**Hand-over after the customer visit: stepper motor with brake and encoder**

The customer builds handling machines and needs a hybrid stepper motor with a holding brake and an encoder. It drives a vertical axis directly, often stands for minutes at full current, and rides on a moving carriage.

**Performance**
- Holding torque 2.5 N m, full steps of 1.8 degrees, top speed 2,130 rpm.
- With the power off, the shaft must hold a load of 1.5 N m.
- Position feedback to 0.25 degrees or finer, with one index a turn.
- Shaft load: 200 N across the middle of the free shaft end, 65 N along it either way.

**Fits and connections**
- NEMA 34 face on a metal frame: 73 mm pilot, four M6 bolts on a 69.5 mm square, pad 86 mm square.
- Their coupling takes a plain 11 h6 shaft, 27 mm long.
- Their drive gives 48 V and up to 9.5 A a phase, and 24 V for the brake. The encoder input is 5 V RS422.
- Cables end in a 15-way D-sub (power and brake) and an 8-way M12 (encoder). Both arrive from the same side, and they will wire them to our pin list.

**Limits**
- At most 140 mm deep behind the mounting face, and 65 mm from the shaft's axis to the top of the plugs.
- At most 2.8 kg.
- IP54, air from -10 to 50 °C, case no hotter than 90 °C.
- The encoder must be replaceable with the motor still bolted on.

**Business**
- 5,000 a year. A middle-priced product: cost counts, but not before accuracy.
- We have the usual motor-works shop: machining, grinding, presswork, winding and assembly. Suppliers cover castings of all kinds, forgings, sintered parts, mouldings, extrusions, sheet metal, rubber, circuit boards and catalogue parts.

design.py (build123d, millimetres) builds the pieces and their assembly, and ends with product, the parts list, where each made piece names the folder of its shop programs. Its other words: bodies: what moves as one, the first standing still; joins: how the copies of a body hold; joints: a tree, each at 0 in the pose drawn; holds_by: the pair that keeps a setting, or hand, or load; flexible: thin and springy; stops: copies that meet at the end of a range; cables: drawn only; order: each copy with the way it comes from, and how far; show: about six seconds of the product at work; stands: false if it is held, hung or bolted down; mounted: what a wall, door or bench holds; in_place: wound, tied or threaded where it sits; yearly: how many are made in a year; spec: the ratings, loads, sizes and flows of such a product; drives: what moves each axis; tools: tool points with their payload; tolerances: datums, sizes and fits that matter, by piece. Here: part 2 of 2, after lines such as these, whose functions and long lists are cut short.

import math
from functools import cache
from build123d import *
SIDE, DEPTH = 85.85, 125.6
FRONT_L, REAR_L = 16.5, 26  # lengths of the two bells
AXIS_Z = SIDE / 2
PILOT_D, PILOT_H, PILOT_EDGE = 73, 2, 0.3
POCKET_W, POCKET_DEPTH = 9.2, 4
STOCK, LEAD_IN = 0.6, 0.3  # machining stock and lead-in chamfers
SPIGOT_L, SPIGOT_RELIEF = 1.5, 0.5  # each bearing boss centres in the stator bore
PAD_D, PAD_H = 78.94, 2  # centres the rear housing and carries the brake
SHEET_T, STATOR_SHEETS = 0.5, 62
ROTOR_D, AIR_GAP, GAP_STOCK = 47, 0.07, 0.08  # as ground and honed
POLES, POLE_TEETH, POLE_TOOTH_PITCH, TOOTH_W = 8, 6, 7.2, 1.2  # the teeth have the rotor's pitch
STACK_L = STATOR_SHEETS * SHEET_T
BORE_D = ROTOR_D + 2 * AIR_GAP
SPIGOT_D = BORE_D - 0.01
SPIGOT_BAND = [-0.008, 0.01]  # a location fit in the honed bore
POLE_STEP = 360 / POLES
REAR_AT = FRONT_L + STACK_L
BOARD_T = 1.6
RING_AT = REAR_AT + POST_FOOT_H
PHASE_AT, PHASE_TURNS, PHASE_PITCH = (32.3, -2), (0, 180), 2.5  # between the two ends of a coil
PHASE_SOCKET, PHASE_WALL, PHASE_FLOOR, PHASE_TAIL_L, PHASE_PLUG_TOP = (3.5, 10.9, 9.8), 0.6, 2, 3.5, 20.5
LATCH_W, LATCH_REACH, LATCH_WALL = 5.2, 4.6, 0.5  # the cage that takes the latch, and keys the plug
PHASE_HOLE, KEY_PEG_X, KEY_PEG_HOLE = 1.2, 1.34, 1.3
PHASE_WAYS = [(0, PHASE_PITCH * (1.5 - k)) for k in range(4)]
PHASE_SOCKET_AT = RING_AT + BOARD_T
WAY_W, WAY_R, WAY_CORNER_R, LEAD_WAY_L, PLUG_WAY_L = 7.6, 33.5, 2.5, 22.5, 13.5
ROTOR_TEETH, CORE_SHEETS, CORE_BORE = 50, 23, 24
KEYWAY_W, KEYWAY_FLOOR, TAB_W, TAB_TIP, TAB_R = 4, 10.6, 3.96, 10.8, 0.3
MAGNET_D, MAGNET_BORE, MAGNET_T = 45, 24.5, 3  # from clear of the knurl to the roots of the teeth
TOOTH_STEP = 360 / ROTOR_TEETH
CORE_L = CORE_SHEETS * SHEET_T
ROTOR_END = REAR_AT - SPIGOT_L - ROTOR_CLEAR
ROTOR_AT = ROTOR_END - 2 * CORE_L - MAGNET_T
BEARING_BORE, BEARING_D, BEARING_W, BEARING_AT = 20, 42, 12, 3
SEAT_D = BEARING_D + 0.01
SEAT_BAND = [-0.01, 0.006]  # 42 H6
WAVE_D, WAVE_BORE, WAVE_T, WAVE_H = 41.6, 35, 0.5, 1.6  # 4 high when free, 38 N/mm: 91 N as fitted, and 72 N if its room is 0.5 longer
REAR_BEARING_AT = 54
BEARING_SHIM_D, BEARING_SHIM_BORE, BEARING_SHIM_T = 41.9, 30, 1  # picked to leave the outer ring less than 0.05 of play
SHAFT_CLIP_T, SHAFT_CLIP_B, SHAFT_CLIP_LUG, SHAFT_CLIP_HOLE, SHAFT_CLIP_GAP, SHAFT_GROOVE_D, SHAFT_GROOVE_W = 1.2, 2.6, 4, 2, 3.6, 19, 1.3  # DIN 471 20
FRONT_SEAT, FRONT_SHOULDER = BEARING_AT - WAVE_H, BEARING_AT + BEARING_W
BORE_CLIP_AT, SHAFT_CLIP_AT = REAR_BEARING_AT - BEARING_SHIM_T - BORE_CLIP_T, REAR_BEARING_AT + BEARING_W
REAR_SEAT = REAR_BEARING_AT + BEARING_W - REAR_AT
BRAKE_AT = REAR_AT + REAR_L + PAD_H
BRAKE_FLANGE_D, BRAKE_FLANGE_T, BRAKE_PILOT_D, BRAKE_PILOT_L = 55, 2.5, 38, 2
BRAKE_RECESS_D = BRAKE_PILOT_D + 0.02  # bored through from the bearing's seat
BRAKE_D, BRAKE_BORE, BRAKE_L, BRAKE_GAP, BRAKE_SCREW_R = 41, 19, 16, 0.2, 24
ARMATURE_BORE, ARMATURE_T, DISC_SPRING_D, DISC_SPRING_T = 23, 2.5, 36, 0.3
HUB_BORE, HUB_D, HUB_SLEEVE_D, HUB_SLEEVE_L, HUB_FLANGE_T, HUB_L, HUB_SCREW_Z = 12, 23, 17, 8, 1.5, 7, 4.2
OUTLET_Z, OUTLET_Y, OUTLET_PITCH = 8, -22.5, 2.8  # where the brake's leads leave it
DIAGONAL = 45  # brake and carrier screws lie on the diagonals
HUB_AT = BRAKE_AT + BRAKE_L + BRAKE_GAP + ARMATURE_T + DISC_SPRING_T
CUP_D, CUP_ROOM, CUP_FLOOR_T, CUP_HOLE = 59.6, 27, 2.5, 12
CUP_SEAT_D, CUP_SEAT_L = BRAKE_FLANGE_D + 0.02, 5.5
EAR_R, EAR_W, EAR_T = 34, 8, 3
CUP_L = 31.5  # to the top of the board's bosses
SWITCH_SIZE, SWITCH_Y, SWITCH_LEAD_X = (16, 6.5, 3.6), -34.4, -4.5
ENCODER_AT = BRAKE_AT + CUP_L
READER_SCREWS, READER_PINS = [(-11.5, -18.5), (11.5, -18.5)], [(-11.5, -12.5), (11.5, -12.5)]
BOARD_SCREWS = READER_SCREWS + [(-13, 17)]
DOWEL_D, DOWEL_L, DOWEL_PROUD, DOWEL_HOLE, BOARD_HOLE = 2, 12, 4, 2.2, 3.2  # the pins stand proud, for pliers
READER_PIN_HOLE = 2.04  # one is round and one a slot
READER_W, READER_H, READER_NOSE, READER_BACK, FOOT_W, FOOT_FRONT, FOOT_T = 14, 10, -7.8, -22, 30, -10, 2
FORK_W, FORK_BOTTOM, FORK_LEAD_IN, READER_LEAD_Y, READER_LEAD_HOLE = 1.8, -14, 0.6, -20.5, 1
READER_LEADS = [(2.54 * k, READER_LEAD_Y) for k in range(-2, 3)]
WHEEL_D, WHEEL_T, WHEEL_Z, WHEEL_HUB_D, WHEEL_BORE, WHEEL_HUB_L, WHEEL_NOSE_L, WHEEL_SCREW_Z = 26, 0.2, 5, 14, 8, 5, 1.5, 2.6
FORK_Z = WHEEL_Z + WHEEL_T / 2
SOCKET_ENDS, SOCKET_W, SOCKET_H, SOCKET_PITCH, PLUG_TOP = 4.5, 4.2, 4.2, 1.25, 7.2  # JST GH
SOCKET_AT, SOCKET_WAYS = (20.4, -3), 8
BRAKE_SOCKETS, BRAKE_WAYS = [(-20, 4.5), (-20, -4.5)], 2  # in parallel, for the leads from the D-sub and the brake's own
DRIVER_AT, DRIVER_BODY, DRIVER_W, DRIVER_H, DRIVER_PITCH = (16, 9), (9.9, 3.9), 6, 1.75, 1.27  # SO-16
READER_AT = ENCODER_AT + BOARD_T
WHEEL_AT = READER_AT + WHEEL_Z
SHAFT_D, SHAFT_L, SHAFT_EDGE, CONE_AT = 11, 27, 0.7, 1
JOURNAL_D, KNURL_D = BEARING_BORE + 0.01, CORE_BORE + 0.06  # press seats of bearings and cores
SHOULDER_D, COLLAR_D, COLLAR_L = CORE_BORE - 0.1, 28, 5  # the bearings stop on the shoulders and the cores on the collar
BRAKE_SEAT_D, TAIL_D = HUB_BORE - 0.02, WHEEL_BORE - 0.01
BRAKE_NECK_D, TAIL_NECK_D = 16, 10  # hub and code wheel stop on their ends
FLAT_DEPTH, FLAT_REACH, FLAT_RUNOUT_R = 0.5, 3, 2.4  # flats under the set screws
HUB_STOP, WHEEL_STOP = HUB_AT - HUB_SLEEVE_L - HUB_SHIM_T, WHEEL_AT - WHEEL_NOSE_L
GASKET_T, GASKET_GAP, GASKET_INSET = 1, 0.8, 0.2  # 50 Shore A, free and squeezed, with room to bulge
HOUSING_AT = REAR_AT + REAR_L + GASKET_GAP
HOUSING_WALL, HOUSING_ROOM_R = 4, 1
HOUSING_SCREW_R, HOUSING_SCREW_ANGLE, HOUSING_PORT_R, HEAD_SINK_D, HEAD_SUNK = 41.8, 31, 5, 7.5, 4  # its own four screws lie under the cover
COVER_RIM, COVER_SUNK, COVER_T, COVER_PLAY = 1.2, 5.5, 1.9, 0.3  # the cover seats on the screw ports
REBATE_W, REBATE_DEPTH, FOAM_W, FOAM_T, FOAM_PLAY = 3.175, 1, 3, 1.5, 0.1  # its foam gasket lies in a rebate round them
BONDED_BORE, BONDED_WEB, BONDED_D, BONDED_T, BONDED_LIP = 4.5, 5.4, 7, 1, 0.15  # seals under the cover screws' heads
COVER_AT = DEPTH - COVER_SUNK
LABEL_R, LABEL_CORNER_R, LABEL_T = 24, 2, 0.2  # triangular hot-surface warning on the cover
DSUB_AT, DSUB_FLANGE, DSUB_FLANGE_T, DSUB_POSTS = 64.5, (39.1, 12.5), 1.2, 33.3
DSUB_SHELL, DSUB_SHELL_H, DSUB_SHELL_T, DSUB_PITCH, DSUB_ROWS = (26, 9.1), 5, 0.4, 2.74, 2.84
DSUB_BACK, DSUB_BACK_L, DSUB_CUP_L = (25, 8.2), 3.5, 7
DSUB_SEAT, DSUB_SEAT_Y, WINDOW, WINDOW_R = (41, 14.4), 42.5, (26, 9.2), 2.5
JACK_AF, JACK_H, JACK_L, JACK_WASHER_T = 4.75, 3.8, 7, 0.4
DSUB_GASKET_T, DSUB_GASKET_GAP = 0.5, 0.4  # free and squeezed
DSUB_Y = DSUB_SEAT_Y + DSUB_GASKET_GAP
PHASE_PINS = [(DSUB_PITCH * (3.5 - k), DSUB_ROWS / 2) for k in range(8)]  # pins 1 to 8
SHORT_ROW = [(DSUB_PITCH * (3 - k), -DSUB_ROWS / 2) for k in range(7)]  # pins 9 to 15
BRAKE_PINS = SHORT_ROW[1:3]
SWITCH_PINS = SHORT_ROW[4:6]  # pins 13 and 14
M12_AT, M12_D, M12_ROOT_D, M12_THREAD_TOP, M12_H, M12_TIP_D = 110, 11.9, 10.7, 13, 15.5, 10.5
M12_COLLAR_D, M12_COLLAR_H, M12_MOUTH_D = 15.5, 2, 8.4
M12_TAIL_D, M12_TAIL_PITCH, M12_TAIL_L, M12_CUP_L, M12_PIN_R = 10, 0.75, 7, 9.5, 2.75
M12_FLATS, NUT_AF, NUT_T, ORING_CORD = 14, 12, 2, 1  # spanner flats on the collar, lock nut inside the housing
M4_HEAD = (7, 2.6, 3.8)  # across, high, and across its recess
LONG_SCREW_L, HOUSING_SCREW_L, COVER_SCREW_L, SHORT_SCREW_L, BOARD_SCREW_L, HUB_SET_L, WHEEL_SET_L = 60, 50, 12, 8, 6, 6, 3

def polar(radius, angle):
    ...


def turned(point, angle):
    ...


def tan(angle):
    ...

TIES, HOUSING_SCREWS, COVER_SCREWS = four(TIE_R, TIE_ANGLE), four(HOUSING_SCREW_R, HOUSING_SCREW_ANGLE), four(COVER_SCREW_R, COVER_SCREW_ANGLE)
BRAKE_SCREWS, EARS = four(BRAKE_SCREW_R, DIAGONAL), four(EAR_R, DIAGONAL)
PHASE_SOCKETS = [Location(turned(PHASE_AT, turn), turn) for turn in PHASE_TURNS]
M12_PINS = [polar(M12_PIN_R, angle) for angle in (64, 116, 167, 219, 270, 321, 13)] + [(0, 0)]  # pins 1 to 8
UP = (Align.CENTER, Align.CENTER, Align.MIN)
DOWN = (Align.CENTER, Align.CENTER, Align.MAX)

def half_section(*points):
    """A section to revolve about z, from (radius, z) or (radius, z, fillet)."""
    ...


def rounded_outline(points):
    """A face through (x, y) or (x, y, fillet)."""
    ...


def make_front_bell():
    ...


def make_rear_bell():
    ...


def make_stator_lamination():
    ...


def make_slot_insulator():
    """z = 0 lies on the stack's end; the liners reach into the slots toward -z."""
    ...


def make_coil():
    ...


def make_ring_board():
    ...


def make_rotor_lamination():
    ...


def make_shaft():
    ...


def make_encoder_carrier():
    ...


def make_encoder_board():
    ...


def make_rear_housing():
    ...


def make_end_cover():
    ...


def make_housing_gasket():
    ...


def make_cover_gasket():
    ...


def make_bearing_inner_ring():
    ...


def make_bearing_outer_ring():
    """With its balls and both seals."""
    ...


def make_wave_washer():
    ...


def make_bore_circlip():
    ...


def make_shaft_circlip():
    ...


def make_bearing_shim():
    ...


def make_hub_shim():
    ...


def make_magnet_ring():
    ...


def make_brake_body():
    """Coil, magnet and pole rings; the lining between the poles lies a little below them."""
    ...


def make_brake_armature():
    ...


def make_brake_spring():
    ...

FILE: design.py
def make_brake_hub():
    bore, sleeve, neck, flange = HUB_BORE / 2, HUB_SLEEVE_D / 2, HUB_D / 2, DISC_SPRING_D / 2
    with BuildPart() as hub:
        revolve(half_section((bore + LEAD_IN, -HUB_SLEEVE_L), (sleeve, -HUB_SLEEVE_L), (sleeve, 0), (flange, 0), (flange, HUB_FLANGE_T), (neck, HUB_FLANGE_T), (neck, HUB_L),
                             (bore, HUB_L), (bore, LEAD_IN - HUB_SLEEVE_L)), Axis.Z)
        for way in ((1, 0, 0), (0, 1, 0)):
            with Locations(Plane((0, 0, HUB_SCREW_Z), z_dir=way)):
                Cylinder(2, HUB_D, align=UP, mode=Mode.SUBTRACT)
    return hub.part


# Bought: encoder

def make_code_wheel():
    with BuildPart() as wheel:
        Cylinder(WHEEL_D / 2, WHEEL_T)
        with Locations((0, 0, WHEEL_HUB_L)):
            Cylinder(WHEEL_HUB_D / 2, WHEEL_HUB_L + WHEEL_NOSE_L, align=DOWN)
        Hole(WHEEL_BORE / 2)
        with Locations(Plane((0, 0, WHEEL_SCREW_Z), z_dir=(0, 1, 0))):
            Cylinder(1.5, WHEEL_HUB_D, align=UP, mode=Mode.SUBTRACT)
    return wheel.part


def make_encoder_reader():
    with BuildPart() as reader:
        with BuildSketch():
            with Locations((0, READER_BACK)):
                RectangleRounded(FOOT_W, FOOT_FRONT - READER_BACK, 2, align=(Align.CENTER, Align.MIN))
            with Locations(*READER_SCREWS):
                Circle(BOARD_HOLE / 2, mode=Mode.SUBTRACT)
            with Locations(READER_PINS[0]):
                Circle(READER_PIN_HOLE / 2, mode=Mode.SUBTRACT)
            with Locations(READER_PINS[1]):
                SlotCenterToCenter(0.4, READER_PIN_HOLE, mode=Mode.SUBTRACT)
        extrude(amount=FOOT_T)
        with BuildSketch():
            with Locations((0, READER_BACK)):
                RectangleRounded(READER_W, READER_NOSE - READER_BACK, 1, align=(Align.CENTER, Align.MIN))
        extrude(amount=READER_H)
        with Locations((0, FORK_BOTTOM, FORK_Z)):
            Box(READER_W, -FORK_BOTTOM, FORK_W, align=(Align.CENTER, Align.MIN, Align.CENTER), mode=Mode.SUBTRACT)
        # the fork's mouth widens for the wheel
        with BuildSketch(Plane.YZ):
            with Locations((READER_NOSE, FORK_Z)):
                RegularPolygon(FORK_W / 2 + FORK_LEAD_IN, 4)
        extrude(amount=READER_W / 2, both=True, mode=Mode.SUBTRACT)
        with Locations(*READER_LEADS):
            Box(0.6, 0.6, BOARD_T + 0.8, align=DOWN)
    return reader.part


def make_line_driver():
    long, wide = DRIVER_BODY
    leg = (DRIVER_W - wide) / 2 + 0.1
    with BuildPart() as driver:
        with Locations((0, 0, 0.2)):
            Box(long, wide, DRIVER_H - 0.2, align=UP)
        with GridLocations(DRIVER_PITCH, DRIVER_W - leg, 8, 2):
            Box(0.4, leg, 0.9, align=UP)
    return driver.part


# Bought: board connectors, built on the board's top face

def socket_length(ways):
    return SOCKET_ENDS + SOCKET_PITCH * (ways - 1)


def socket_mouth(ways, play):
    """The keyed opening of a small socket, less the plug's play."""
    with BuildSketch() as mouth:
        Rectangle(socket_length(ways) - 1.6 - play, SOCKET_W - 1.6 - play)
        with Locations((ways / 4, SOCKET_W / 2 - 0.8)):
            Rectangle(2 - play, 0.9 - play)
    return mouth.sketch


def small_socket(ways):
    with BuildPart() as socket:
        Box(socket_length(ways), SOCKET_W, SOCKET_H, align=UP)
        extrude(Pos(0, 0, 1) * socket_mouth(ways, 0), amount=SOCKET_H, dir=(0, 0, 1), mode=Mode.SUBTRACT)
    return socket.part


def small_plug(ways):
    with BuildPart() as plug:
        extrude(Pos(0, 0, 1) * socket_mouth(ways, 0.1), amount=PLUG_TOP - 1, dir=(0, 0, 1))
        with Locations((0, 0, PLUG_TOP)):
            Box(socket_length(ways) - 0.8, SOCKET_W - 0.8, 1.5, align=DOWN)
    return plug.part


def make_encoder_socket():
    return small_socket(SOCKET_WAYS)


def make_encoder_plug():
    return small_plug(SOCKET_WAYS)


def make_brake_socket():
    return small_socket(BRAKE_WAYS)


def make_brake_plug():
    return small_plug(BRAKE_WAYS)


def phase_mouth(play):
    """The openings of a phase socket for the contacts and for the latch, less the plug's play."""
    wide, long, _ = PHASE_SOCKET
    with BuildSketch() as mouth:
        Rectangle(wide - 2 * PHASE_WALL - play, long - 2 * PHASE_WALL - play)
        with Locations(((wide / 2 + LATCH_REACH) / 2, 0)):
            Rectangle(LATCH_REACH - wide / 2 - 2 * LATCH_WALL - play, LATCH_W - 2 * LATCH_WALL - play)
    return mouth.sketch


def make_phase_socket():
    with BuildPart() as socket:
        Box(*PHASE_SOCKET, align=UP)
        Box(LATCH_REACH, LATCH_W, PHASE_SOCKET[2], align=(Align.MIN, Align.CENTER, Align.MIN))
        extrude(Pos(0, 0, PHASE_FLOOR) * phase_mouth(0), amount=PHASE_SOCKET[2], dir=(0, 0, 1), mode=Mode.SUBTRACT)
        with Locations(*PHASE_WAYS):
            Box(0.8, 0.8, PHASE_TAIL_L, align=DOWN)
        with Locations((KEY_PEG_X, 0)):
            Cylinder(KEY_PEG_HOLE / 2 - 0.05, BOARD_T + 0.6, align=DOWN)
    return socket.part


def make_phase_plug():
    """The latch hangs on a web beside the body; its barb lies inside the socket's cage, and its free end is the thumb pad."""
    wide, long, high = PHASE_SOCKET
    with BuildPart() as plug:
        with Locations((0, 0, high)):
            Box(wide, long, PHASE_PLUG_TOP - high, align=UP)
        with Locations((0, 0, high + 2)):
            Box(LATCH_REACH - 2 * LATCH_WALL, LATCH_W - 3 * LATCH_WALL, 1, align=(Align.MIN, Align.CENTER, Align.MIN))
        extrude(Pos(0, 0, PHASE_FLOOR) * phase_mouth(0.1), amount=PHASE_PLUG_TOP - PHASE_FLOOR, dir=(0, 0, 1))
    return plug.part


# Bought: plugs, built with z pointing out of the motor and y to the rear

def d_shape(length, width, radius):
    lean = width * tan(10)
    long = length / 2 + radius * (1 / tan(40) - 1)
    return rounded_outline([(lean - long, -width / 2, radius), (long - lean, -width / 2, radius), (long, width / 2, radius), (-long, width / 2, radius)])


def dsub_mouth():
    return d_shape(*(v - 2 * DSUB_SHELL_T for v in DSUB_SHELL), 2.6)


def make_dsub_shell():
    with BuildPart() as shell:
        with BuildSketch():
            RectangleRounded(*DSUB_FLANGE, 1)
            with GridLocations(DSUB_POSTS, 0, 2, 1):
                Circle(1.6, mode=Mode.SUBTRACT)
        extrude(amount=DSUB_FLANGE_T)
        extrude(d_shape(*DSUB_SHELL, 3), amount=DSUB_FLANGE_T + DSUB_SHELL_H, dir=(0, 0, 1))
        extrude(dsub_mouth(), amount=DSUB_FLANGE_T + DSUB_SHELL_H, dir=(0, 0, 1), mode=Mode.SUBTRACT)
    return shell.part


def make_dsub_insert():
    with BuildPart() as insert:
        with BuildSketch():
            RectangleRounded(*DSUB_BACK, WINDOW_R)
        extrude(amount=-DSUB_BACK_L)
        extrude(dsub_mouth(), amount=0.3, dir=(0, 0, 1))
        with Locations(*PHASE_PINS, *SHORT_ROW):
            Hole(0.5)
    return insert.part


def make_dsub_contacts():
    top = DSUB_FLANGE_T + DSUB_SHELL_H - 0.2
    with BuildPart() as pin:
        revolve(half_section((0, -DSUB_CUP_L), (0.85, -DSUB_CUP_L), (0.85, -DSUB_BACK_L), (0.5, -DSUB_BACK_L), (0.5, top, 0.45), (0, top)), Axis.Z)
    with BuildPart() as contacts:
        with Locations(*PHASE_PINS, *SHORT_ROW):
            add(pin.part)
    return contacts.part


def make_dsub_gasket():
    with BuildPart() as gasket:
        with BuildSketch():
            RectangleRounded(*DSUB_FLANGE, 1)
            RectangleRounded(*(v + 0.2 for v in DSUB_BACK), WINDOW_R, mode=Mode.SUBTRACT)
            with GridLocations(DSUB_POSTS, 0, 2, 1):
                Circle(1.6, mode=Mode.SUBTRACT)
        extrude(amount=DSUB_GASKET_T)
    return gasket.part


def make_jack_post():
    """4-40 UNC inside, for the cable plug's screws; the notch round the corners marks that thread."""
    flat, corner = JACK_AF / 2, JACK_AF / math.sqrt(3) + 0.02
    with BuildPart() as post:
        with BuildSketch():
            RegularPolygon(flat, 6, major_radius=False)
        extrude(amount=JACK_H)
        revolve(half_section((0, 0), (flat + 0.1, 0), (corner, 0.15), (corner, 1.1), (flat + 0.02, 1.45), (corner, 1.8), (corner, JACK_H - 0.25), (flat - 0.05, JACK_H), (0, JACK_H)),
                Axis.Z, mode=Mode.INTERSECT)
        Cylinder(1.5, JACK_L, align=DOWN)
        with Locations((0, 0, JACK_H)):
            Hole(2.84 / 2, JACK_H - 0.6)
    return post.part


def make_jack_washer():
    with BuildPart() as washer:
        Cylinder(2.5, JACK_WASHER_T, align=UP)
        Hole(1.55)
    return washer.part


def make_m12_shell():
    crest, root, collar, tail, bore = M12_D / 2, M12_ROOT_D / 2, M12_COLLAR_D / 2, M12_TAIL_D / 2, M12_MOUTH_D / 2
    # the M12 x 1 thread is drawn as rings
    thread = [p for z in range(M12_COLLAR_H, M12_THREAD_TOP) for p in ((root, z + 0.1), (crest, z + 0.45), (crest, z + 0.55), (root, z + 0.9))]
    groove = [(tail, 0.78 * ORING_CORD), (tail + 1.3 * ORING_CORD, 0.78 * ORING_CORD), (tail + 1.3 * ORING_CORD, 0)]
    with BuildPart() as shell:
        revolve(half_section((bore - 0.5, -M12_TAIL_L), (tail - 0.4, -M12_TAIL_L), (tail, 0.4 - M12_TAIL_L), *groove, (collar, 0), (collar, M12_COLLAR_H - 0.3),
                             (collar - 0.3, M12_COLLAR_H), (root, M12_COLLAR_H), *thread, (root, M12_THREAD_TOP), (bore + 0.5, M12_THREAD_TOP), (bore + 0.5, M12_COLLAR_H),
                             (bore - 0.5, M12_COLLAR_H)), Axis.Z)
        Box(M12_FLATS, 2 * M12_COLLAR_D, 2 * M12_H, mode=Mode.INTERSECT)
    return shell.part


def make_m12_insert():
    bore, tip, floor = M12_MOUTH_D / 2, M12_TIP_D / 2, M12_H - 9
    with BuildPart() as insert:
        revolve(half_section((0, -M12_TAIL_L), (bore - 0.5, -M12_TAIL_L), (bore - 0.5, M12_COLLAR_H), (bore + 0.5, M12_COLLAR_H), (bore + 0.5, M12_THREAD_TOP),
                             (tip, M12_THREAD_TOP), (tip, M12_H, 0.2), (bore, M12_H), (bore, floor), (0, floor)), Axis.Z)
        with Locations((0, bore, floor)):
            Cylinder(0.7, M12_H - floor - 0.5, align=UP)  # the key of the A coding
        with Locations(*M12_PINS):
            Hole(0.4)
    return insert.part


def make_m12_contacts():
    with BuildPart() as pin:
        revolve(half_section((0, -M12_CUP_L), (0.6, -M12_CUP_L), (0.6, -M12_TAIL_L), (0.4, -M12_TAIL_L), (0.4, M12_H - 2.5, 0.35), (0, M12_H - 2.5)), Axis.Z)
    with BuildPart() as contacts:
        with Locations(*M12_PINS):
            add(pin.part)
    return contacts.part


def make_panel_nut():
    bore, corner = M12_TAIL_D / 2, 0.58 * NUT_AF
    with BuildPart() as nut:
        with BuildSketch():
            RegularPolygon(NUT_AF / 2, 6, major_radius=False)
        extrude(amount=NUT_T)
        revolve(half_section((bore, 0), (corner, 0), (corner, NUT_T - 0.6), (0.49 * NUT_AF, NUT_T), (bore, NUT_T)), Axis.Z, mode=Mode.INTERSECT)
    return nut.part


# Bought: seals

def make_bonded_seal_ring():
    with BuildPart() as ring:
        Cylinder(BONDED_D / 2, BONDED_T, align=UP)
        Hole(BONDED_WEB / 2)
    return ring.part


def make_bonded_seal_lip():
    """As free: it stands out of the ring on both sides."""
    bore, web = BONDED_BORE / 2, BONDED_WEB / 2
    side = [(bore, 0.3 * BONDED_T), (0.75 * bore + 0.25 * web, -BONDED_LIP), ((bore + web) / 2, -BONDED_LIP), (web, 0)]
    with BuildPart() as lip:
        revolve(half_section(*side, *[(r, BONDED_T - z) for r, z in reversed(side)]), Axis.Z)
    return lip.part


def make_o_ring():
    with BuildPart() as ring:
        Torus((M12_TAIL_D + ORING_CORD) / 2, ORING_CORD / 2)
    return ring.part


# Bought: thermal switch and warning label

def make_thermal_switch():
    with BuildPart() as switch:
        Box(*SWITCH_SIZE, align=UP)
        fillet(switch.edges().filter_by(Axis.Z), 1)
    return switch.part


def make_warning_label():
    with BuildPart() as label:
        extrude(rounded_outline([(*polar(LABEL_R, 90 + 120 * k), LABEL_CORNER_R) for k in range(3)]), amount=LABEL_T, dir=(0, 0, 1))
    return label.part


# Bought: screws and pins

def pan_screw(d, length, head_d, head_h, cross):
    """A pan head screw with a cross recess; it bears on z = 0, and its shank points to -z."""
    with BuildPart() as screw:
        with BuildSketch(Plane.XZ):
            with BuildLine():
                Polyline((0.3 * head_d, head_h), (0, head_h), (0, -length), (0.4 * d, -length), (d / 2, 0.1 * d - length), (d / 2, 0), (head_d / 2, 0), (head_d / 2, 0.5 * head_h))
                RadiusArc((head_d / 2, 0.5 * head_h), (0.3 * head_d, head_h), -0.3 * head_d)
            make_face()
        revolve(axis=Axis.Z)
        with BuildPart(mode=Mode.SUBTRACT):
            with Locations((0, 0, head_h)):
                Box(cross, 0.3 * cross, head_h, align=DOWN)
                Box(0.3 * cross, cross, head_h, align=DOWN)
                Cone(0.18 * cross, 0.52 * cross, 0.8 * head_h, align=DOWN, mode=Mode.INTERSECT)
    return screw.part


def make_long_screw():
    return pan_screw(4, LONG_SCREW_L, *M4_HEAD)


def make_housing_screw():
    return pan_screw(4, HOUSING_SCREW_L, *M4_HEAD)


def make_cover_screw():
    return pan_screw(4, COVER_SCREW_L, *M4_HEAD)


def make_short_screw():
    return pan_screw(3, SHORT_SCREW_L, 5.6, 2.4, 3)


def make_board_screw():
    return pan_screw(3, BOARD_SCREW_L, 5.6, 2.4, 3)


def set_screw(d, length):
    with BuildPart() as screw:
        Cylinder(d / 2, length, align=DOWN)
        chamfer(screw.edges().sort_by(Axis.Z)[0], 0.12 * d)
        with BuildSketch():
            RegularPolygon(d / 4, 6, major_radius=False)
        extrude(amount=-d / 2, mode=Mode.SUBTRACT)
    return screw.part


def make_hub_set_screw():
    return set_screw(4, HUB_SET_L)


def make_wheel_set_screw():
    return set_screw(3, WHEEL_SET_L)


def make_dowel_pin():
    """Plain, 2 m6: it slides through the reader's close holes and grips only in the carrier."""
    with BuildPart() as pin:
        Cylinder(DOWEL_D / 2, DOWEL_L, align=UP)
        chamfer(pin.edges().filter_by(GeomType.CIRCLE), 0.1 * DOWEL_D)
    return pin.part


# Places

MOTOR = Plane((0, 0, AXIS_Z), x_dir=(-1, 0, 0), z_dir=(0, 1, 0)).location


def at(depth, point=(0, 0), turn=0):
    """A place on the motor's axis or beside it, looking to the rear."""
    return MOTOR * Pos(*point, depth) * Rot(0, 0, turn)


def forward(depth, point=(0, 0), turn=0):
    """The same, turned over to look to the front."""
    return at(depth, point, turn) * Rot(0, 180, 0)


def radial(depth, radius, angle):
    return at(depth, polar(radius, angle), angle) * Rot(0, 90, 0)


def on_top(depth, height, x=0):
    return Pos(x, depth, AXIS_Z + height)


def world(x, y, depth):
    return [-x, depth, AXIS_Z + y]


if __name__ == "__main__":
    stator_sheet, rotor_sheet, insulator, coil = make_stator_lamination(), make_rotor_lamination(), make_slot_insulator(), make_coil()
    phase_socket, phase_plug, brake_socket, brake_plug = make_phase_socket(), make_phase_plug(), make_brake_socket(), make_brake_plug()
    housing_screw, cover_screw = make_housing_screw(), make_cover_screw()
    inner_ring, outer_ring, long_screw, short_screw = make_bearing_inner_ring(), make_bearing_outer_ring(), make_long_screw(), make_short_screw()
    hub_screw, dowel, jack_post, jack_washer = make_hub_set_screw(), make_dowel_pin(), make_jack_post(), make_jack_washer()
    bonded_ring, bonded_lip, magnet_at = make_bonded_seal_ring(), make_bonded_seal_lip(), ROTOR_AT + CORE_L
    assembly = Compound(children=[
        at(0) * make_front_bell(),  # Front bell-1
        at(REAR_AT) * make_rear_bell(),  # Rear bell-1
        *[at(FRONT_L + k * SHEET_T) * stator_sheet for k in range(STATOR_SHEETS)],  # Stator lamination
        *[place * insulator for place in (forward(FRONT_L), at(REAR_AT))],  # Slot insulator
        *[at(FRONT_L + STACK_L / 2, turn=POLE_STEP * k) * coil for k in range(POLES)],  # Coil
        at(RING_AT) * make_ring_board(),  # Ring board-1
        *[at(PHASE_SOCKET_AT) * place * phase_socket for place in PHASE_SOCKETS],  # Phase socket
        *[at(PHASE_SOCKET_AT) * place * phase_plug for place in PHASE_SOCKETS],  # Phase plug
        at(0) * make_shaft(),  # Shaft-1
        *[forward(magnet_at - k * SHEET_T) * rotor_sheet for k in range(CORE_SHEETS)],  # Rotor lamination
        *[at(magnet_at + MAGNET_T + k * SHEET_T) * rotor_sheet for k in range(CORE_SHEETS)],  # Rotor lamination
        at(magnet_at) * make_magnet_ring(),  # Magnet ring-1
        *[at(depth) * inner_ring for depth in (BEARING_AT, REAR_BEARING_AT)],  # Bearing inner ring
        *[at(depth) * outer_ring for depth in (BEARING_AT, REAR_BEARING_AT)],  # Bearing outer ring
        at(FRONT_SEAT) * make_wave_washer(),  # Wave washer-1
        at(REAR_BEARING_AT - BEARING_SHIM_T) * make_bearing_shim(),  # Bearing shim-1
        at(BORE_CLIP_AT) * make_bore_circlip(),  # Bore circlip-1
        at(SHAFT_CLIP_AT) * make_shaft_circlip(),  # Shaft circlip-1
        *[forward(POCKET_DEPTH, tie) * long_screw for tie in TIES],  # Long screw, thread lock
        at(BRAKE_AT) * make_brake_body(),  # Brake body-1
        at(BRAKE_AT + BRAKE_L + BRAKE_GAP) * make_brake_armature(),  # Brake armature-1
        at(HUB_AT - DISC_SPRING_T) * make_brake_spring(),  # Brake flat spring-1
        at(HUB_STOP) * make_hub_shim(),  # Hub shim-1
        at(HUB_AT) * make_brake_hub(),  # Brake hub-1
        *[radial(HUB_AT + HUB_SCREW_Z, BRAKE_SEAT_D / 2 - FLAT_DEPTH + HUB_SET_L, angle) * hub_screw for angle in (0, 90)],  # Hub set screw, thread lock
        *[at(BRAKE_AT + BRAKE_FLANGE_T, point) * short_screw for point in BRAKE_SCREWS],  # Short screw, thread lock
        at(BRAKE_AT) * make_encoder_carrier(),  # Encoder carrier-1
        at(BRAKE_AT, (0, SWITCH_Y)) * make_thermal_switch(),  # Thermal switch-1
        *[at(BRAKE_AT + EAR_T, point) * short_screw for point in EARS],  # Short screw, thread lock
        at(WHEEL_AT) * make_code_wheel(),  # Encoder code wheel-1
        radial(WHEEL_AT + WHEEL_SCREW_Z, TAIL_D / 2 - FLAT_DEPTH + WHEEL_SET_L, 90) * make_wheel_set_screw(),  # Wheel set screw, thread lock-1
        at(ENCODER_AT) * make_encoder_board(),  # Encoder board-1
        at(READER_AT, DRIVER_AT) * make_line_driver(),  # Line driver-1
        at(READER_AT) * make_encoder_reader(),  # Encoder reader-1
        at(READER_AT, SOCKET_AT) * make_encoder_socket(),  # Encoder socket-1
        at(READER_AT, SOCKET_AT) * make_encoder_plug(),  # Encoder lead plug-1
        *[at(READER_AT, point, 90) * brake_socket for point in BRAKE_SOCKETS],  # Brake socket
        *[at(READER_AT, point, 90) * brake_plug for point in BRAKE_SOCKETS],  # Brake lead plug
        *[at(READER_AT + FOOT_T + DOWEL_PROUD - DOWEL_L, point) * dowel for point in READER_PINS],  # Dowel pin
        *[at(READER_AT + FOOT_T, point) * short_screw for point in READER_SCREWS],  # Short screw, thread lock
        at(READER_AT, BOARD_SCREWS[-1]) * make_board_screw(),  # Board screw, thread lock-1
        at(HOUSING_AT - (GASKET_GAP + GASKET_T) / 2) * make_housing_gasket(),  # Housing gasket-1
        at(HOUSING_AT) * make_rear_housing(),  # Rear housing-1
        *[at(COVER_AT - HEAD_SUNK, point) * housing_screw for point in HOUSING_SCREWS],  # Housing screw, thread lock
        at(COVER_AT - (REBATE_DEPTH + FOAM_T) / 2) * make_cover_gasket(),  # Cover gasket-1
        at(COVER_AT) * make_end_cover(),  # End cover-1
        at(COVER_AT + COVER_T) * make_warning_label(),  # Warning label-1
        *[at(COVER_AT + COVER_T, point) * bonded_ring for point in COVER_SCREWS],  # Bonded seal ring
        *[at(COVER_AT + COVER_T, point) * bonded_lip for point in COVER_SCREWS],  # Bonded seal lip
        *[at(COVER_AT + COVER_T + BONDED_T, point) * cover_screw for point in COVER_SCREWS],  # Cover screw, thread lock
        on_top(DSUB_AT, DSUB_Y - (DSUB_GASKET_GAP + DSUB_GASKET_T) / 2) * make_dsub_gasket(),  # D-sub gasket-1
        on_top(DSUB_AT, DSUB_Y) * make_dsub_shell(),  # D-sub plug shell-1
        on_top(DSUB_AT, DSUB_Y) * make_dsub_insert(),  # D-sub plug insert-1
        on_top(DSUB_AT, DSUB_Y) * make_dsub_contacts(),  # D-sub plug contacts-1
        *[on_top(DSUB_AT, DSUB_Y + DSUB_FLANGE_T, side * DSUB_POSTS / 2) * jack_washer for side in (-1, 1)],  # Jack post washer
        *[on_top(DSUB_AT, DSUB_Y + DSUB_FLANGE_T + JACK_WASHER_T, side * DSUB_POSTS / 2) * jack_post for side in (-1, 1)],  # Jack post, thread lock
        on_top(M12_AT, SIDE / 2) * make_m12_shell(),  # M12 plug shell-1
        on_top(M12_AT, SIDE / 2) * make_m12_insert(),  # M12 plug insert-1
        on_top(M12_AT, SIDE / 2) * make_m12_contacts(),  # M12 plug contacts-1
        on_top(M12_AT, SIDE / 2 + 0.39 * ORING_CORD) * make_o_ring(),  # O-ring-1
        on_top(M12_AT, SIDE / 2 - HOUSING_WALL) * Rot(180, 0, 0) * make_panel_nut(),  # Panel nut-1
    ])


# Leads

REAR, FRONT, TOP, BOTTOM, LEFT = [0, 1, 0], [0, -1, 0], [0, 0, 1], [0, 0, -1], [-1, 0, 0]
PHASE_LEAD_D, BRAKE_LEAD_D, SIGNAL_LEAD_D = 1.3, 1, 0.8  # AWG 20, 26 and 28 in PTFE
PHASE_BEND, BRAKE_BEND, LEAD_PITCH = 4.2, 3.2, 1.5
BRAKE_LANES, BRAKE_LANE_AT = (34.8, 33.6), 95  # the brake's leads go round the carrier outside and behind those of the phases
SWITCH_LANES, SWITCH_LANE_AT = (33.4, 34.6), 92.4  # and the thermal switch's between the two
CUP_Y = DSUB_Y - DSUB_CUP_L


def lead(d, colour, *points):
    return {"d": d, "finish": f"{colour} plastic", "through": [["frame", world(*point), way] for point, way in points]}


def round_the_carrier(start, end, depth, bend, steps=3):
    """Points of a lead that comes from the front at start, bends, and runs round the axis at that depth until it is one bend short of end."""
    (r0, a0), (r1, a1) = [(math.hypot(x, y), math.degrees(math.atan2(y, x))) for x, y in (start, end)]
    sweep = (a1 - a0 + 180) % 360 - 180
    way = math.copysign(1, sweep)
    first, last = a0 + way * math.degrees(bend / r0), a0 + sweep - way * math.degrees(bend / r1)
    points = [((*start, depth - bend), REAR)]
    for k in range(steps + 1):
        angle = first + (last - first) * k / steps
        dx, dy = polar(way, angle + 90)
        points.append(((*polar(r0 + (r1 - r0) * k / steps, angle), depth), [-dx, 0, dy]))
    return points


def phase_lead(pin, colour):
    """From a cup of the D-sub out through the rear bell's floor, round the carrier, and forward into its phase's plug."""
    (x, row), (phase, way) = PHASE_PINS[pin - 1], divmod(pin - 1, len(PHASE_WAYS))
    start, end = (x, CUP_Y - PHASE_BEND), turned((PHASE_AT[0], PHASE_AT[1] + PHASE_WAYS[way][1]), PHASE_TURNS[phase])
    top, outside = PHASE_SOCKET_AT + PHASE_PLUG_TOP, min(pin - 1, len(PHASE_PINS) - pin)
    depth = top + PHASE_BEND + LEAD_PITCH * (1 + outside)
    return lead(PHASE_LEAD_D, colour, ((x, CUP_Y, DSUB_AT + row), BOTTOM), ((*start, DSUB_AT + row + PHASE_BEND), REAR), *round_the_carrier(start, end, depth, PHASE_BEND),
                ((*end, depth - PHASE_BEND), FRONT), ((*end, top), FRONT))


def to_brake_plug(start, socket, way):
    """Points from start round the carrier, past the encoder board's edge, and folded over into one way of a brake plug."""
    x, y, top = socket[0], socket[1] + SOCKET_PITCH * (way - 0.5), READER_AT + PLUG_TOP
    lane = -math.sqrt(BRAKE_LANES[way] ** 2 - y ** 2)
    return [*round_the_carrier(start, (lane, y), BRAKE_LANE_AT, BRAKE_BEND), ((lane, y, BRAKE_LANE_AT + BRAKE_BEND), REAR), ((lane, y, top), REAR),
            ((lane + BRAKE_BEND, y, top + BRAKE_BEND), LEFT), ((x - BRAKE_BEND, y, top + BRAKE_BEND), LEFT), ((x, y, top), FRONT)]


def brake_feed(way, colour):
    """From a cup of the D-sub, between the phase leads and out through the floor with them."""
    (x, row), y = BRAKE_PINS[way], BRAKE_LANES[way]
    return lead(BRAKE_LEAD_D, colour, ((x, CUP_Y, DSUB_AT + row), BOTTOM), ((x, CUP_Y - BRAKE_BEND, DSUB_AT + row + BRAKE_BEND), REAR), ((x, y, BRAKE_AT + 3), REAR),
                *to_brake_plug((x, y), BRAKE_SOCKETS[0], way))


def brake_lead(way, colour):
    """From the brake's outlet through the carrier's notch."""
    x, y, outlet = OUTLET_PITCH * (0.5 - way), -BRAKE_LANES[way], BRAKE_AT + OUTLET_Z
    return lead(BRAKE_LEAD_D, colour, ((x, OUTLET_Y, outlet), BOTTOM), ((x, y + BRAKE_BEND, outlet), BOTTOM), ((x, y, outlet + BRAKE_BEND), REAR),
                *to_brake_plug((x, y), BRAKE_SOCKETS[1], way))

def switch_lead(way):
    """From a cup of the D-sub out through the floor, round the carrier, and forward onto the thermal switch."""
    (x, row), y = SWITCH_PINS[way], SWITCH_LANES[way]
    return lead(BRAKE_LEAD_D, "yellow", ((x, CUP_Y, DSUB_AT + row), BOTTOM), ((x, CUP_Y - BRAKE_BEND, DSUB_AT + row + BRAKE_BEND), REAR), ((x, y, BRAKE_AT + 3), REAR),
                *round_the_carrier((x, y), (SWITCH_LEAD_X, -y), SWITCH_LANE_AT, BRAKE_BEND, 6),
                ((SWITCH_LEAD_X, -y, SWITCH_LANE_AT - BRAKE_BEND), FRONT), ((SWITCH_LEAD_X, -y, BRAKE_AT + SWITCH_SIZE[2]), FRONT))


def signal_lead(way, pin, colour):
    """From one way of the lead plug, folded over under the cover, and up to its pin of the M12 plug."""
    x, y, top, bend = SOCKET_AT[0] + SOCKET_PITCH * (3.5 - way), SOCKET_AT[1], READER_AT + PLUG_TOP, 3
    across, along = M12_PINS[pin - 1]
    return lead(SIGNAL_LEAD_D, colour, ((x, y, top), REAR), ((x, y + bend, top + bend), TOP), ((x, y + bend + 3, top + bend), TOP),
                ((-across, SIDE / 2 - M12_CUP_L, M12_AT + along), TOP))


def copies(name, first, last=None):
    return [f"{name}-{k}" for k in range(first, (last or first) + 1)]


def put(names, way, travel, **more):
    return {"put": [names] if isinstance(names, str) else names, "from": way, "travel": travel, **more}


def stacked(sheets, way):
    return [{"put": sheets[:1]}] + [put(sheet, way, 2) for sheet in sheets[1:]]


def thread(male, d, pitch, start, end):
    return {"male": male, "d": d, "pitch": pitch, "from": list(start), "to": list(end)}


def m4_screw(length, grams):
    return {"bought": f"pan head screw JIS B 1111 M4x{length}, cross recess PH2", "material": "bolt steel 23MnB4", "finish": "zinc steel", "grams": grams,
            "threads": [thread(True, 4, 0.7, (0, 0, 0), (0, 0, -length))]}


STATOR, COILS = copies("Stator lamination", 1, STATOR_SHEETS), copies("Coil", 1, POLES)
FRONT_CORE, REAR_CORE = copies("Rotor lamination", 1, CORE_SHEETS), copies("Rotor lamination", CORE_SHEETS + 1, 2 * CORE_SHEETS)
LONG, SHORT, HUB_SCREWS = "Long screw, thread lock", "Short screw, thread lock", copies("Hub set screw, thread lock", 1, 2)
DSUB_PARTS, M12_PARTS = [[f"{plug} plug {part}-1" for part in ("shell", "insert", "contacts")] for plug in ("D-sub", "M12")]
BRAKE_ROTOR = ["Brake armature-1", "Brake flat spring-1", "Brake hub-1"]
BEARING = "deep groove ball bearing 6004-2RS, 20 x 42 x 12"
BRAKE = "permanent-magnet holding brake 2 N m, 24 V 11 W, bore 12, 55 x 26"
DSUB = "D-sub connector DA-15, pins, solder cups, sealed, 7.5 A a contact, 125 V"
M12 = "circular connector M12 A, 8 pins, male, panel thread M10x0.75, 30 V, 2 A"
BONDED = "bonded seal M4, 4.5 x 7 x 1, nitrile"
JST, BRAKE_JST = [f"locking board connector JST GH, {ways} ways, socket and crimp plug, 50 V, 1 A" for ways in (SOCKET_WAYS, BRAKE_WAYS)]
NANO_FIT = "keyed and latched board connector Molex Nano-Fit, 4 ways, gold contacts, socket and crimp plug, 250 V, 6.5 A a contact"
ON_KNURL = FRONT_CORE + REAR_CORE[:-math.ceil(SHAFT_GROOVE_W / SHEET_T)]  # the last sheets lie over the collar's undercut

product = {
    "name": "Hybrid stepper motor with encoder and holding brake",
    "yearly": 5000,
    "pieces": {
        "Front bell": {"folder": "front_bell", "material": "aluminium A380", "finish": "aluminium"},
        "Rear bell": {"folder": "rear_bell", "material": "aluminium A380", "finish": "aluminium"},
        "Stator lamination": {"folder": "stator_lamination", "material": "electrical steel M400-50A", "finish": "steel"},
        "Slot insulator": {"folder": "slot_insulator", "material": "PA6-GF30 V0", "finish": "white plastic"},
        "Coil": {"folder": "coil", "material": "copper", "finish": "copper", "flexible": True},  # enamelled wire, pliant until it is varnished
        "Ring board": {"folder": "ring_board", "material": "FR4", "finish": "green plastic"},
        "Shaft": {"folder": "shaft", "material": "stainless steel 303", "finish": "stainless steel"},
        "Rotor lamination": {"folder": "rotor_lamination", "material": "electrical steel M400-50A", "finish": "steel"},
        "Encoder carrier": {"folder": "encoder_carrier", "material": "aluminium A380", "finish": "aluminium"},
        "Encoder board": {"folder": "encoder_board", "material": "FR4", "finish": "green plastic"},
        "Rear housing": {"folder": "rear_housing", "material": "aluminium 6063-T6", "finish": "aluminium"},
        "End cover": {"folder": "end_cover", "material": "aluminium 5052-H32", "finish": "aluminium"},
        "Housing gasket": {"folder": "housing_gasket", "material": "rubber NBR", "finish": "black rubber"},
        "Cover gasket": {"folder": "cover_gasket", "material": "foam", "finish": "black rubber"},  # closed-cell EPDM
        "Magnet ring": {"bought": "ring magnet 45 x 24.5 x 3, magnetised along, neodymium N42SH", "material": "neodymium", "finish": "nickel", "grams": 25},
        "Bearing inner ring": {"bought": BEARING, "material": "bearing steel 100Cr6", "finish": "bright steel", "grams": 21},
        "Bearing outer ring": {"bought": BEARING, "material": "bearing steel 100Cr6", "finish": "bright steel", "grams": 48},
        "Wave washer": {"bought": "wave spring washer for bearing 6004, 41.6 x 35 x 0.5, 75 N", "material": "spring steel", "finish": "bright steel", "grams": 1.6, "flexible": True},
        "Bore circlip": {"bought": "bore circlip DIN 472 42 x 1.75, groove 44.5 x 1.85", "material": "spring steel", "finish": "blackened spring steel", "grams": 5.4},
        "Shaft circlip": {"bought": "shaft circlip DIN 471 20 x 1.2, groove 19 x 1.3", "material": "spring steel", "finish": "blackened spring steel", "grams": 1.3},
        "Bearing shim": {"bought": "shim ring 30 x 42 x 1, steel, DIN 988", "material": "steel strip, cold rolled", "finish": "steel", "grams": 5.3},
        "Hub shim": {"bought": "shim ring 12 x 18 x 0.5, steel, DIN 988", "material": "steel strip, cold rolled", "finish": "steel", "grams": 0.56},
        "Brake body": {"bought": BRAKE, "material": "mild steel S235", "finish": "zinc steel", "grams": 150},
        "Brake armature": {"bought": BRAKE, "material": "mild steel S235", "finish": "blackened steel", "grams": 18},
        "Brake flat spring": {"bought": BRAKE, "material": "spring steel", "finish": "bright steel", "grams": 1.4},
        "Brake hub": {"bought": BRAKE, "material": "aluminium 7075-T6", "finish": "aluminium", "grams": 11,
                      "threads": [thread(False, 4, 0.7, (*polar(HUB_D / 2, angle), HUB_SCREW_Z), (*polar(HUB_BORE / 2, angle), HUB_SCREW_Z)) for angle in (0, 90)]},
        "Encoder code wheel": {"bought": "optical code wheel 26 mm, 500 lines and index, on a hub with bore 8", "material": "aluminium 6061-T6", "finish": "nickel", "grams": 2.2,
                               "threads": [thread(False, 3, 0.5, (0, WHEEL_HUB_D / 2, WHEEL_SCREW_Z), (0, WHEEL_BORE / 2, WHEEL_SCREW_Z))]},
        "Encoder reader": {"bought": "optical encoder module, A, B and index, 500 lines, 5 V 57 mA", "material": "PBT-GF30", "finish": "black plastic", "grams": 3},
        "Encoder socket": {"bought": JST, "material": "PA6", "finish": "#e8e0c8 plastic", "grams": 0.3},
        "Encoder lead plug": {"bought": JST, "material": "PBT-GF30", "finish": "white plastic", "grams": 0.3},
        "Brake socket": {"bought": BRAKE_JST, "material": "PA6", "finish": "#e8e0c8 plastic", "grams": 0.1},
        "Brake lead plug": {"bought": BRAKE_JST, "material": "PBT-GF30", "finish": "white plastic", "grams": 0.1},
        "Phase socket": {"bought": NANO_FIT, "material": "PA6-GF30 V0", "finish": "black plastic", "grams": 0.7},
        "Phase plug": {"bought": NANO_FIT, "material": "PA6-GF30 V0", "finish": "black plastic", "grams": 0.9},
        "D-sub plug shell": {"bought": DSUB, "material": "steel DC01", "finish": "nickel", "grams": 4.5},
        "D-sub plug insert": {"bought": DSUB, "material": "PBT-GF30 V0", "finish": "black plastic", "grams": 1.2},
        "D-sub plug contacts": {"bought": DSUB, "material": "brass C360", "finish": "gold", "grams": 1.9},
        "D-sub gasket": {"bought": "flat gasket for D-sub shell DA, 0.5 thick", "material": "rubber NBR", "finish": "black rubber", "grams": 0.2},
        "Jack post, thread lock": {"bought": "D-sub jack screw, hexagon 4.75, 4-40 UNC inside, M3 x 7 outside", "material": "brass C360", "finish": "nickel", "grams": 0.9,
                                   "threads": [thread(True, 3, 0.5, (0, 0, 0), (0, 0, -JACK_L)), thread(False, 2.84, 0.635, (0, 0, JACK_H), (0, 0, 0.6))]},
        "Jack post washer": {"bought": "lock washer for D-sub jack screw, 3.1 x 5 x 0.4", "material": "spring steel", "finish": "nickel", "grams": 0.04},
        "M12 plug shell": {"bought": M12, "material": "brass C360", "finish": "nickel", "grams": 6, "threads": [thread(True, M12_TAIL_D, M12_TAIL_PITCH, (0, 0, 0), (0, 0, -M12_TAIL_L))]},
        "M12 plug insert": {"bought": M12, "material": "PA6-GF30 V0", "finish": "black plastic", "grams": 1},
        "M12 plug contacts": {"bought": M12, "material": "brass C360", "finish": "gold", "grams": 0.8},
        "Panel nut": {"bought": "thin panel nut M10x0.75, hexagon 12, 2 thick, brass", "material": "brass", "finish": "nickel", "grams": 0.88,
                      "threads": [thread(False, M12_TAIL_D, M12_TAIL_PITCH, (0, 0, 0), (0, 0, NUT_T))]},
        "Bonded seal ring": {"bought": BONDED, "material": "zinc steel", "finish": "zinc steel", "grams": 0.12},
        "Bonded seal lip": {"bought": BONDED, "material": "rubber NBR", "finish": "black rubber", "grams": 0.01},
        "O-ring": {"bought": "ORING 10x1", "material": "rubber NBR", "finish": "black rubber"},
        "Line driver": {"bought": "RS422 quad line driver AM26C31, SO-16, 5 V", "material": "FR4", "finish": "black plastic", "grams": 0.15},
        "Thermal switch": {"bought": "bimetal thermal switch, opens at 85 C within 5 K, insulated, 16 x 6.5 x 3.6, 24 V", "material": "PBT-GF30", "finish": "black plastic", "grams": 0.8},
        "Warning label": {"bought": "hot-surface warning label, sign ISO 7010 W017, self-adhesive aluminium", "material": "aluminium 5052-H32", "finish": "yellow plastic", "grams": 0.4},
        LONG: m4_screw(LONG_SCREW_L, 5.4),
        "Housing screw, thread lock": m4_screw(HOUSING_SCREW_L, 4.6),
        "Cover screw, thread lock": m4_screw(COVER_SCREW_L, 1.6),
        SHORT: {"bought": "ISO7045 M3x8", "finish": "zinc steel"},
        "Board screw, thread lock": {"bought": "ISO7045 M3x6", "finish": "zinc steel"},
        "Hub set screw, thread lock": {"bought": "ISO4026 M4x6"},
        "Wheel set screw, thread lock": {"bought": "ISO4026 M3x3"},
        "Dowel pin": {"bought": "ISO2338 2x12"},
    },
    "bodies": {
        "frame": ["Front bell-1"],
        "rotor": ["Shaft-1", *FRONT_CORE, *REAR_CORE, "Magnet ring-1", *copies("Bearing inner ring", 1, 2), "Shaft circlip-1", "Hub shim-1", *BRAKE_ROTOR[1:], *HUB_SCREWS,
                  "Encoder code wheel-1", "Wheel set screw, thread lock-1"],
        "armature": BRAKE_ROTOR[:1],
    },
    "joins": [
        *[[a, b, "glue"] for stack in (STATOR, FRONT_CORE, REAR_CORE) for a, b in zip(stack, stack[1:])],
        ["Slot insulator-1", STATOR[0], "glue"], ["Slot insulator-2", STATOR[-1], "glue"],
        *[[coil, insulator, "glue"] for coil in COILS for insulator in copies("Slot insulator", 1, 2)],
        *[[part, "Ring board-1", "solder"] for part in COILS + copies("Phase socket", 1, 2)],
        *[[sheet, "Shaft-1", "press"] for sheet in ON_KNURL],
        ["Magnet ring-1", FRONT_CORE[0], "glue"], ["Magnet ring-1", REAR_CORE[0], "glue"],
        *[[ring, "Shaft-1", "press"] for ring in copies("Bearing inner ring", 1, 2)],
        ["Bore circlip-1", "Rear bell-1", "snap"], ["Shaft circlip-1", "Shaft-1", "snap"],
        *[[part, "Encoder board-1", "solder"] for part in ("Encoder reader-1", "Encoder socket-1", "Line driver-1", *copies("Brake socket", 1, 2))],
        ["Thermal switch-1", "Rear bell-1", "glue"], ["Warning label-1", "End cover-1", "glue"],
        # the m6 pins are pressed into H7 holes, wetted with retaining compound
        *[[pin, "Encoder carrier-1", "press"] for pin in copies("Dowel pin", 1, 2)],
    ],
    "joints": [
        {"name": "shaft", "type": "hinge", "on": "frame", "moves": "rotor", "at": world(0, 0, BEARING_AT + BEARING_W / 2), "axis": FRONT},
        {"name": "brake", "type": "slide", "on": "rotor", "moves": "armature", "at": world(0, 0, HUB_AT), "axis": FRONT, "range": [0, BRAKE_GAP], "holds_by": BRAKE_ROTOR[:2]},
    ],
    "stops": [{"joint": "brake", "at": 0, "between": BRAKE_ROTOR[:2]}, {"joint": "brake", "at": BRAKE_GAP, "between": ["Brake armature-1", "Brake body-1"]}],
    "drives": [{"joint": "shaft", "by": [STATOR[CORE_SHEETS // 2], FRONT_CORE[CORE_SHEETS // 2]], "rated": 2.5, "peak": 2.5, "speed": 2130 * 6, "brake": True}],
    "tools": [{"on": "Shaft-1", "at": world(0, 0, -SHAFT_L / 2), "payload_kg": 20}],
    # All rails come from the controller in its cabinet, whose stop circuit cuts the phases and the brake's supply, so that the shaft locks.
    # Phase A, 48 V chopped, 9.5 A: D-sub pins 1 and 2 and pins 3 and 4, a lead and a contact each (4.75 A), phase plug 1, ring board, coils 1, 3, 5 and 7 in series.
    # Phase B, 48 V chopped, 9.5 A: D-sub pins 5 and 6 and pins 7 and 8, a lead and a contact each, phase plug 2, ring board, coils 6, 8, 2 and 4 in series.
    # Brake, 24 V, 0.46 A: the controller's brake output, which has the varistor; D-sub pins 10 and 11, two leads, the encoder board's two brake sockets, the brake's own leads.
    # Thermal switch, 24 V, closed when cold: an input of the controller, which sets the brake and then cuts the phases when it opens; D-sub pins 13 and 14, two leads.
    # Encoder, 5 V, 0.15 A: the controller's encoder input; M12 pins 8 (5 V), 5 (ground), 1 and 2 (A), 3 and 4 (B), 6 and 7 (index), eight leads, encoder board with its line driver.
    "cables": [
        *[phase_lead(pin, colour) for pin, colour in enumerate(("red", "red", "blue", "blue", "green", "green", "black", "black"), 1)],
        *[run(way, colour) for run in (brake_feed, brake_lead) for way, colour in enumerate(("brown", "white"))],
        *[switch_lead(way) for way in range(2)],
        *[signal_lead(way, pin, colour) for way, (pin, colour) in
          enumerate(((8, "red"), (5, "grey"), (4, "yellow"), (3, "green"), (1, "white"), (2, "brown"), (7, "blue"), (6, "pink")))],
    ],
    # The stator is varnished and honed after its group, and the cores are ground on the shaft's centres after theirs.
    # D-sub and round plug come with their leads soldered and sleeved and their crimp plugs and the thermal switch on; the D-sub's are passed through the rear bell while it is open at both ends.
    # The rotor is pressed into the rear bearing against a sleeve on the inner ring, and magnetised once the motor is closed.
    "order": [
        {"group": "wired board", "steps": [{"put": ["Ring board-1"]}, put(copies("Phase socket", 1, 2), REAR, 10)]},
        {"group": "stator", "steps": [
            *stacked(STATOR, REAR), put("Slot insulator-1", FRONT, 20), put("Slot insulator-2", REAR, 20),
            *[{"put": [coil], "in_place": "wound"} for coil in COILS], put("@wired board", REAR, 10)]},
        {"group": "front core", "steps": stacked(FRONT_CORE, FRONT)},
        {"group": "rear core", "steps": stacked(REAR_CORE, REAR)},
        {"group": "rotor", "steps": [
            {"put": ["Shaft-1"]}, put("@rear core", FRONT, 80), put("Magnet ring-1", FRONT, 70), put("@front core", FRONT, 65),
            put(["Bearing inner ring-1", "Bearing outer ring-1"], FRONT, 50)]},
        {"group": "encoder head", "steps": [{"put": ["Encoder board-1"]}, put(["Encoder socket-1", "Line driver-1", *copies("Brake socket", 1, 2)], REAR, 10), put("Encoder reader-1", REAR, 10)]},
        {"group": "housing", "steps": [{"put": ["Rear housing-1"]}, put("O-ring-1", TOP, 10), put(M12_PARTS, TOP, 15), put("Panel nut-1", BOTTOM, 10)]},
        {"put": ["Rear bell-1"]}, put(["Bearing inner ring-2", "Bearing outer ring-2"], FRONT, 25), put("Bearing shim-1", FRONT, 15), put("Bore circlip-1", FRONT, 15),
        put("D-sub gasket-1", TOP, 10), put(DSUB_PARTS, TOP, 15), put(copies("Jack post washer", 1, 2), TOP, 10), put(copies("Jack post, thread lock", 1, 2), TOP, 15),
        put("@rotor", FRONT, 80), put("Shaft circlip-1", REAR, 60), put("@stator", FRONT, 100),
        put("Wave washer-1", FRONT, 35), put("Front bell-1", FRONT, 50), put(copies(LONG, 1, 4), FRONT, 65),
        put("Brake body-1", REAR, 50), put(copies(SHORT, 1, 4), REAR, 25), put("Hub shim-1", REAR, 40), put(BRAKE_ROTOR, REAR, 40),
        put(HUB_SCREWS[0], LEFT, 20), put(HUB_SCREWS[1], TOP, 20),
        put("Encoder carrier-1", REAR, 50), put(copies(SHORT, 5, 8), REAR, 40), put("Thermal switch-1", REAR, 40), put(copies("Phase plug", 1, 2), REAR, 20),
        put("Encoder code wheel-1", REAR, 15), put("Wheel set screw, thread lock-1", TOP, 15),
        put("@encoder head", BOTTOM, 75), put(copies("Dowel pin", 1, 2), REAR, 20), put([*copies(SHORT, 9, 10), "Board screw, thread lock-1"], REAR, 20),
        put(copies("Brake lead plug", 1, 2), REAR, 20),
        put("Housing gasket-1", REAR, 50), put("@housing", REAR, 55), put(copies("Housing screw, thread lock", 1, 4), REAR, 65), put("Encoder lead plug-1", REAR, 20),
        put("Cover gasket-1", REAR, 10), put("End cover-1", REAR, 10), put("Warning label-1", REAR, 10),
        *[put([f"Bonded seal ring-{k}", f"Bonded seal lip-{k}"], REAR, 10) for k in range(1, 5)], put(copies("Cover screw, thread lock", 1, 4), REAR, 20),
    ],
    "show": [{"move": {"shaft": 90}, "seconds": 0.8}, {"move": {"shaft": 810}, "seconds": 2, "steady": True}, {"move": {"brake": BRAKE_GAP}, "seconds": 0.4},
             {"move": {"brake": 0}, "seconds": 0.4}, {"move": {"shaft": 0}, "seconds": 2.4}],
    # The air gap hangs on the honed bore, the ground teeth, the spigots, seats and journals; the customer's coupling on the pilot and the shaft's end;
    # brake and encoder on the rear bell's recess, the carrier's seat and dowels, and the shaft's two rear seats.
    "tolerances": {
        "Front bell": {"datums": [[0, SIDE / 2 - 2, FRONT_L], [0, SPIGOT_D / 2, FRONT_L + SPIGOT_L / 2]],
                       "features": [{"at": [0, SPIGOT_D / 2, FRONT_L + SPIGOT_L / 2], "size": SPIGOT_BAND},
                                    {"at": [0, SEAT_D / 2, BEARING_AT + BEARING_W / 2], "size": SEAT_BAND, "position": 0.02, "ra": 0.8},
                                    {"at": [0, (WAVE_D + WAVE_BORE) / 4, FRONT_SEAT], "place": 0.05},
                                    {"at": [0, PILOT_D / 2, -PILOT_H / 2], "size": "h8", "position": 0.06}]},
        "Rear bell": {"datums": [[0, SIDE / 2 - 2, 0], [0, SPIGOT_D / 2, -SPIGOT_L / 2]],
                      "features": [{"at": [0, SPIGOT_D / 2, -SPIGOT_L / 2], "size": SPIGOT_BAND},
                                   {"at": [0, SEAT_D / 2, REAR_SEAT - BEARING_W / 2], "size": SEAT_BAND, "position": 0.02, "ra": 0.8},
                                   {"at": [0, (SEAT_D + BRAKE_RECESS_D) / 4, REAR_SEAT], "place": 0.05},
                                   {"at": [0, BRAKE_RECESS_D / 2, REAR_L], "size": "H7", "position": 0.02},
                                   {"at": [0, -WAY_R, REAR_L + PAD_H], "place": 0.05}]},
        "Stator lamination": {"features": [{"at": [*polar(BORE_D / 2, POLE_TOOTH_PITCH / 2), SHEET_T / 2], "d": BORE_D, "size": "H6"}]},
        "Rotor lamination": {"features": [{"at": [*polar(ROTOR_D / 2, 90 - TOOTH_STEP / 4), SHEET_T / 2], "d": ROTOR_D, "size": "h6"}]},
        "Shaft": {"general": "ISO 2768-fH",
                  "datums": [[0, (JOURNAL_D + SHOULDER_D) / 4, REAR_BEARING_AT], [0, JOURNAL_D / 2, REAR_BEARING_AT + BEARING_W / 2], [0, JOURNAL_D / 2, BEARING_AT + BEARING_W / 2]],
                  "features": [{"at": [0, SHAFT_D / 2, -SHAFT_L / 2], "size": "h6", "position": 0.02, "ra": 0.8},
                               *[{"at": [0, JOURNAL_D / 2, depth + BEARING_W / 2], "size": "h5", "ra": 0.4} for depth in (BEARING_AT, REAR_BEARING_AT)],
                               {"at": [0, -KNURL_D / 2, ROTOR_AT + CORE_L], "size": "js8", "position": 0.04},
                               *[{"at": [0, -d / 2, depth], "size": "h6", "position": 0.01, "ra": 0.8} for d, depth in ((BRAKE_SEAT_D, HUB_AT), (TAIL_D, WHEEL_AT + 1))],
                               *[{"at": [0, -(d + neck) / 4, depth], "place": 0.05} for d, neck, depth in (
                                   (JOURNAL_D, SHOULDER_D, FRONT_SHOULDER), (KNURL_D, COLLAR_D, ROTOR_END), (BRAKE_SEAT_D, BRAKE_NECK_D, HUB_STOP), (TAIL_D, TAIL_NECK_D, WHEEL_STOP))],
                               *[{"at": [side * KEYWAY_W / 2, TAB_TIP + TAB_R, ROTOR_AT + CORE_L], "place": 0.02} for side in (-1, 1)]]},
        "Encoder carrier": {"datums": [[*polar(EAR_R - EAR_W / 2, DIAGONAL), 0], [0, CUP_SEAT_D / 2, CUP_SEAT_L / 2]],
                            "features": [{"at": [0, CUP_SEAT_D / 2, CUP_SEAT_L / 2], "size": "H7"},
                                         *[{"at": [x, y, CUP_ROOM + CUP_FLOOR_T], "d": DOWEL_D, "size": "H7", "position": 0.05} for x, y in READER_PINS],
                                         {"at": [SOCKET_AT[0], SOCKET_AT[1], CUP_L], "place": 0.05}]},
    },
    # The ratings hold with the flange bolted to a metal machine frame, which takes half of the 35 W of heat: the case then stays near 80 C in air of 50 C.
    "stands": False,
    "mounted": ["Front bell-1"],
    "spec": {
        "size": [SIDE, DEPTH + SHAFT_L, SIDE + M12_H], "grams": 2500, "volts": 48, "ip": 54, "celsius": [-10, 50], "ambient": 50, "rpm": 2130,
        "mates": [["Front bell-1", "NEMA 34"]],
        "loads": [{"on": "Shaft-1", "newtons": 200, "way": [0, 0, -1], "at": world(0, 0, -SHAFT_L / 2)},
                  *[{"on": "Shaft-1", "newtons": 65, "way": way, "at": world(0, 0, -SHAFT_L)} for way in (REAR, FRONT)], {"joint": "shaft", "newton_metres": 2.5}],
    },
}
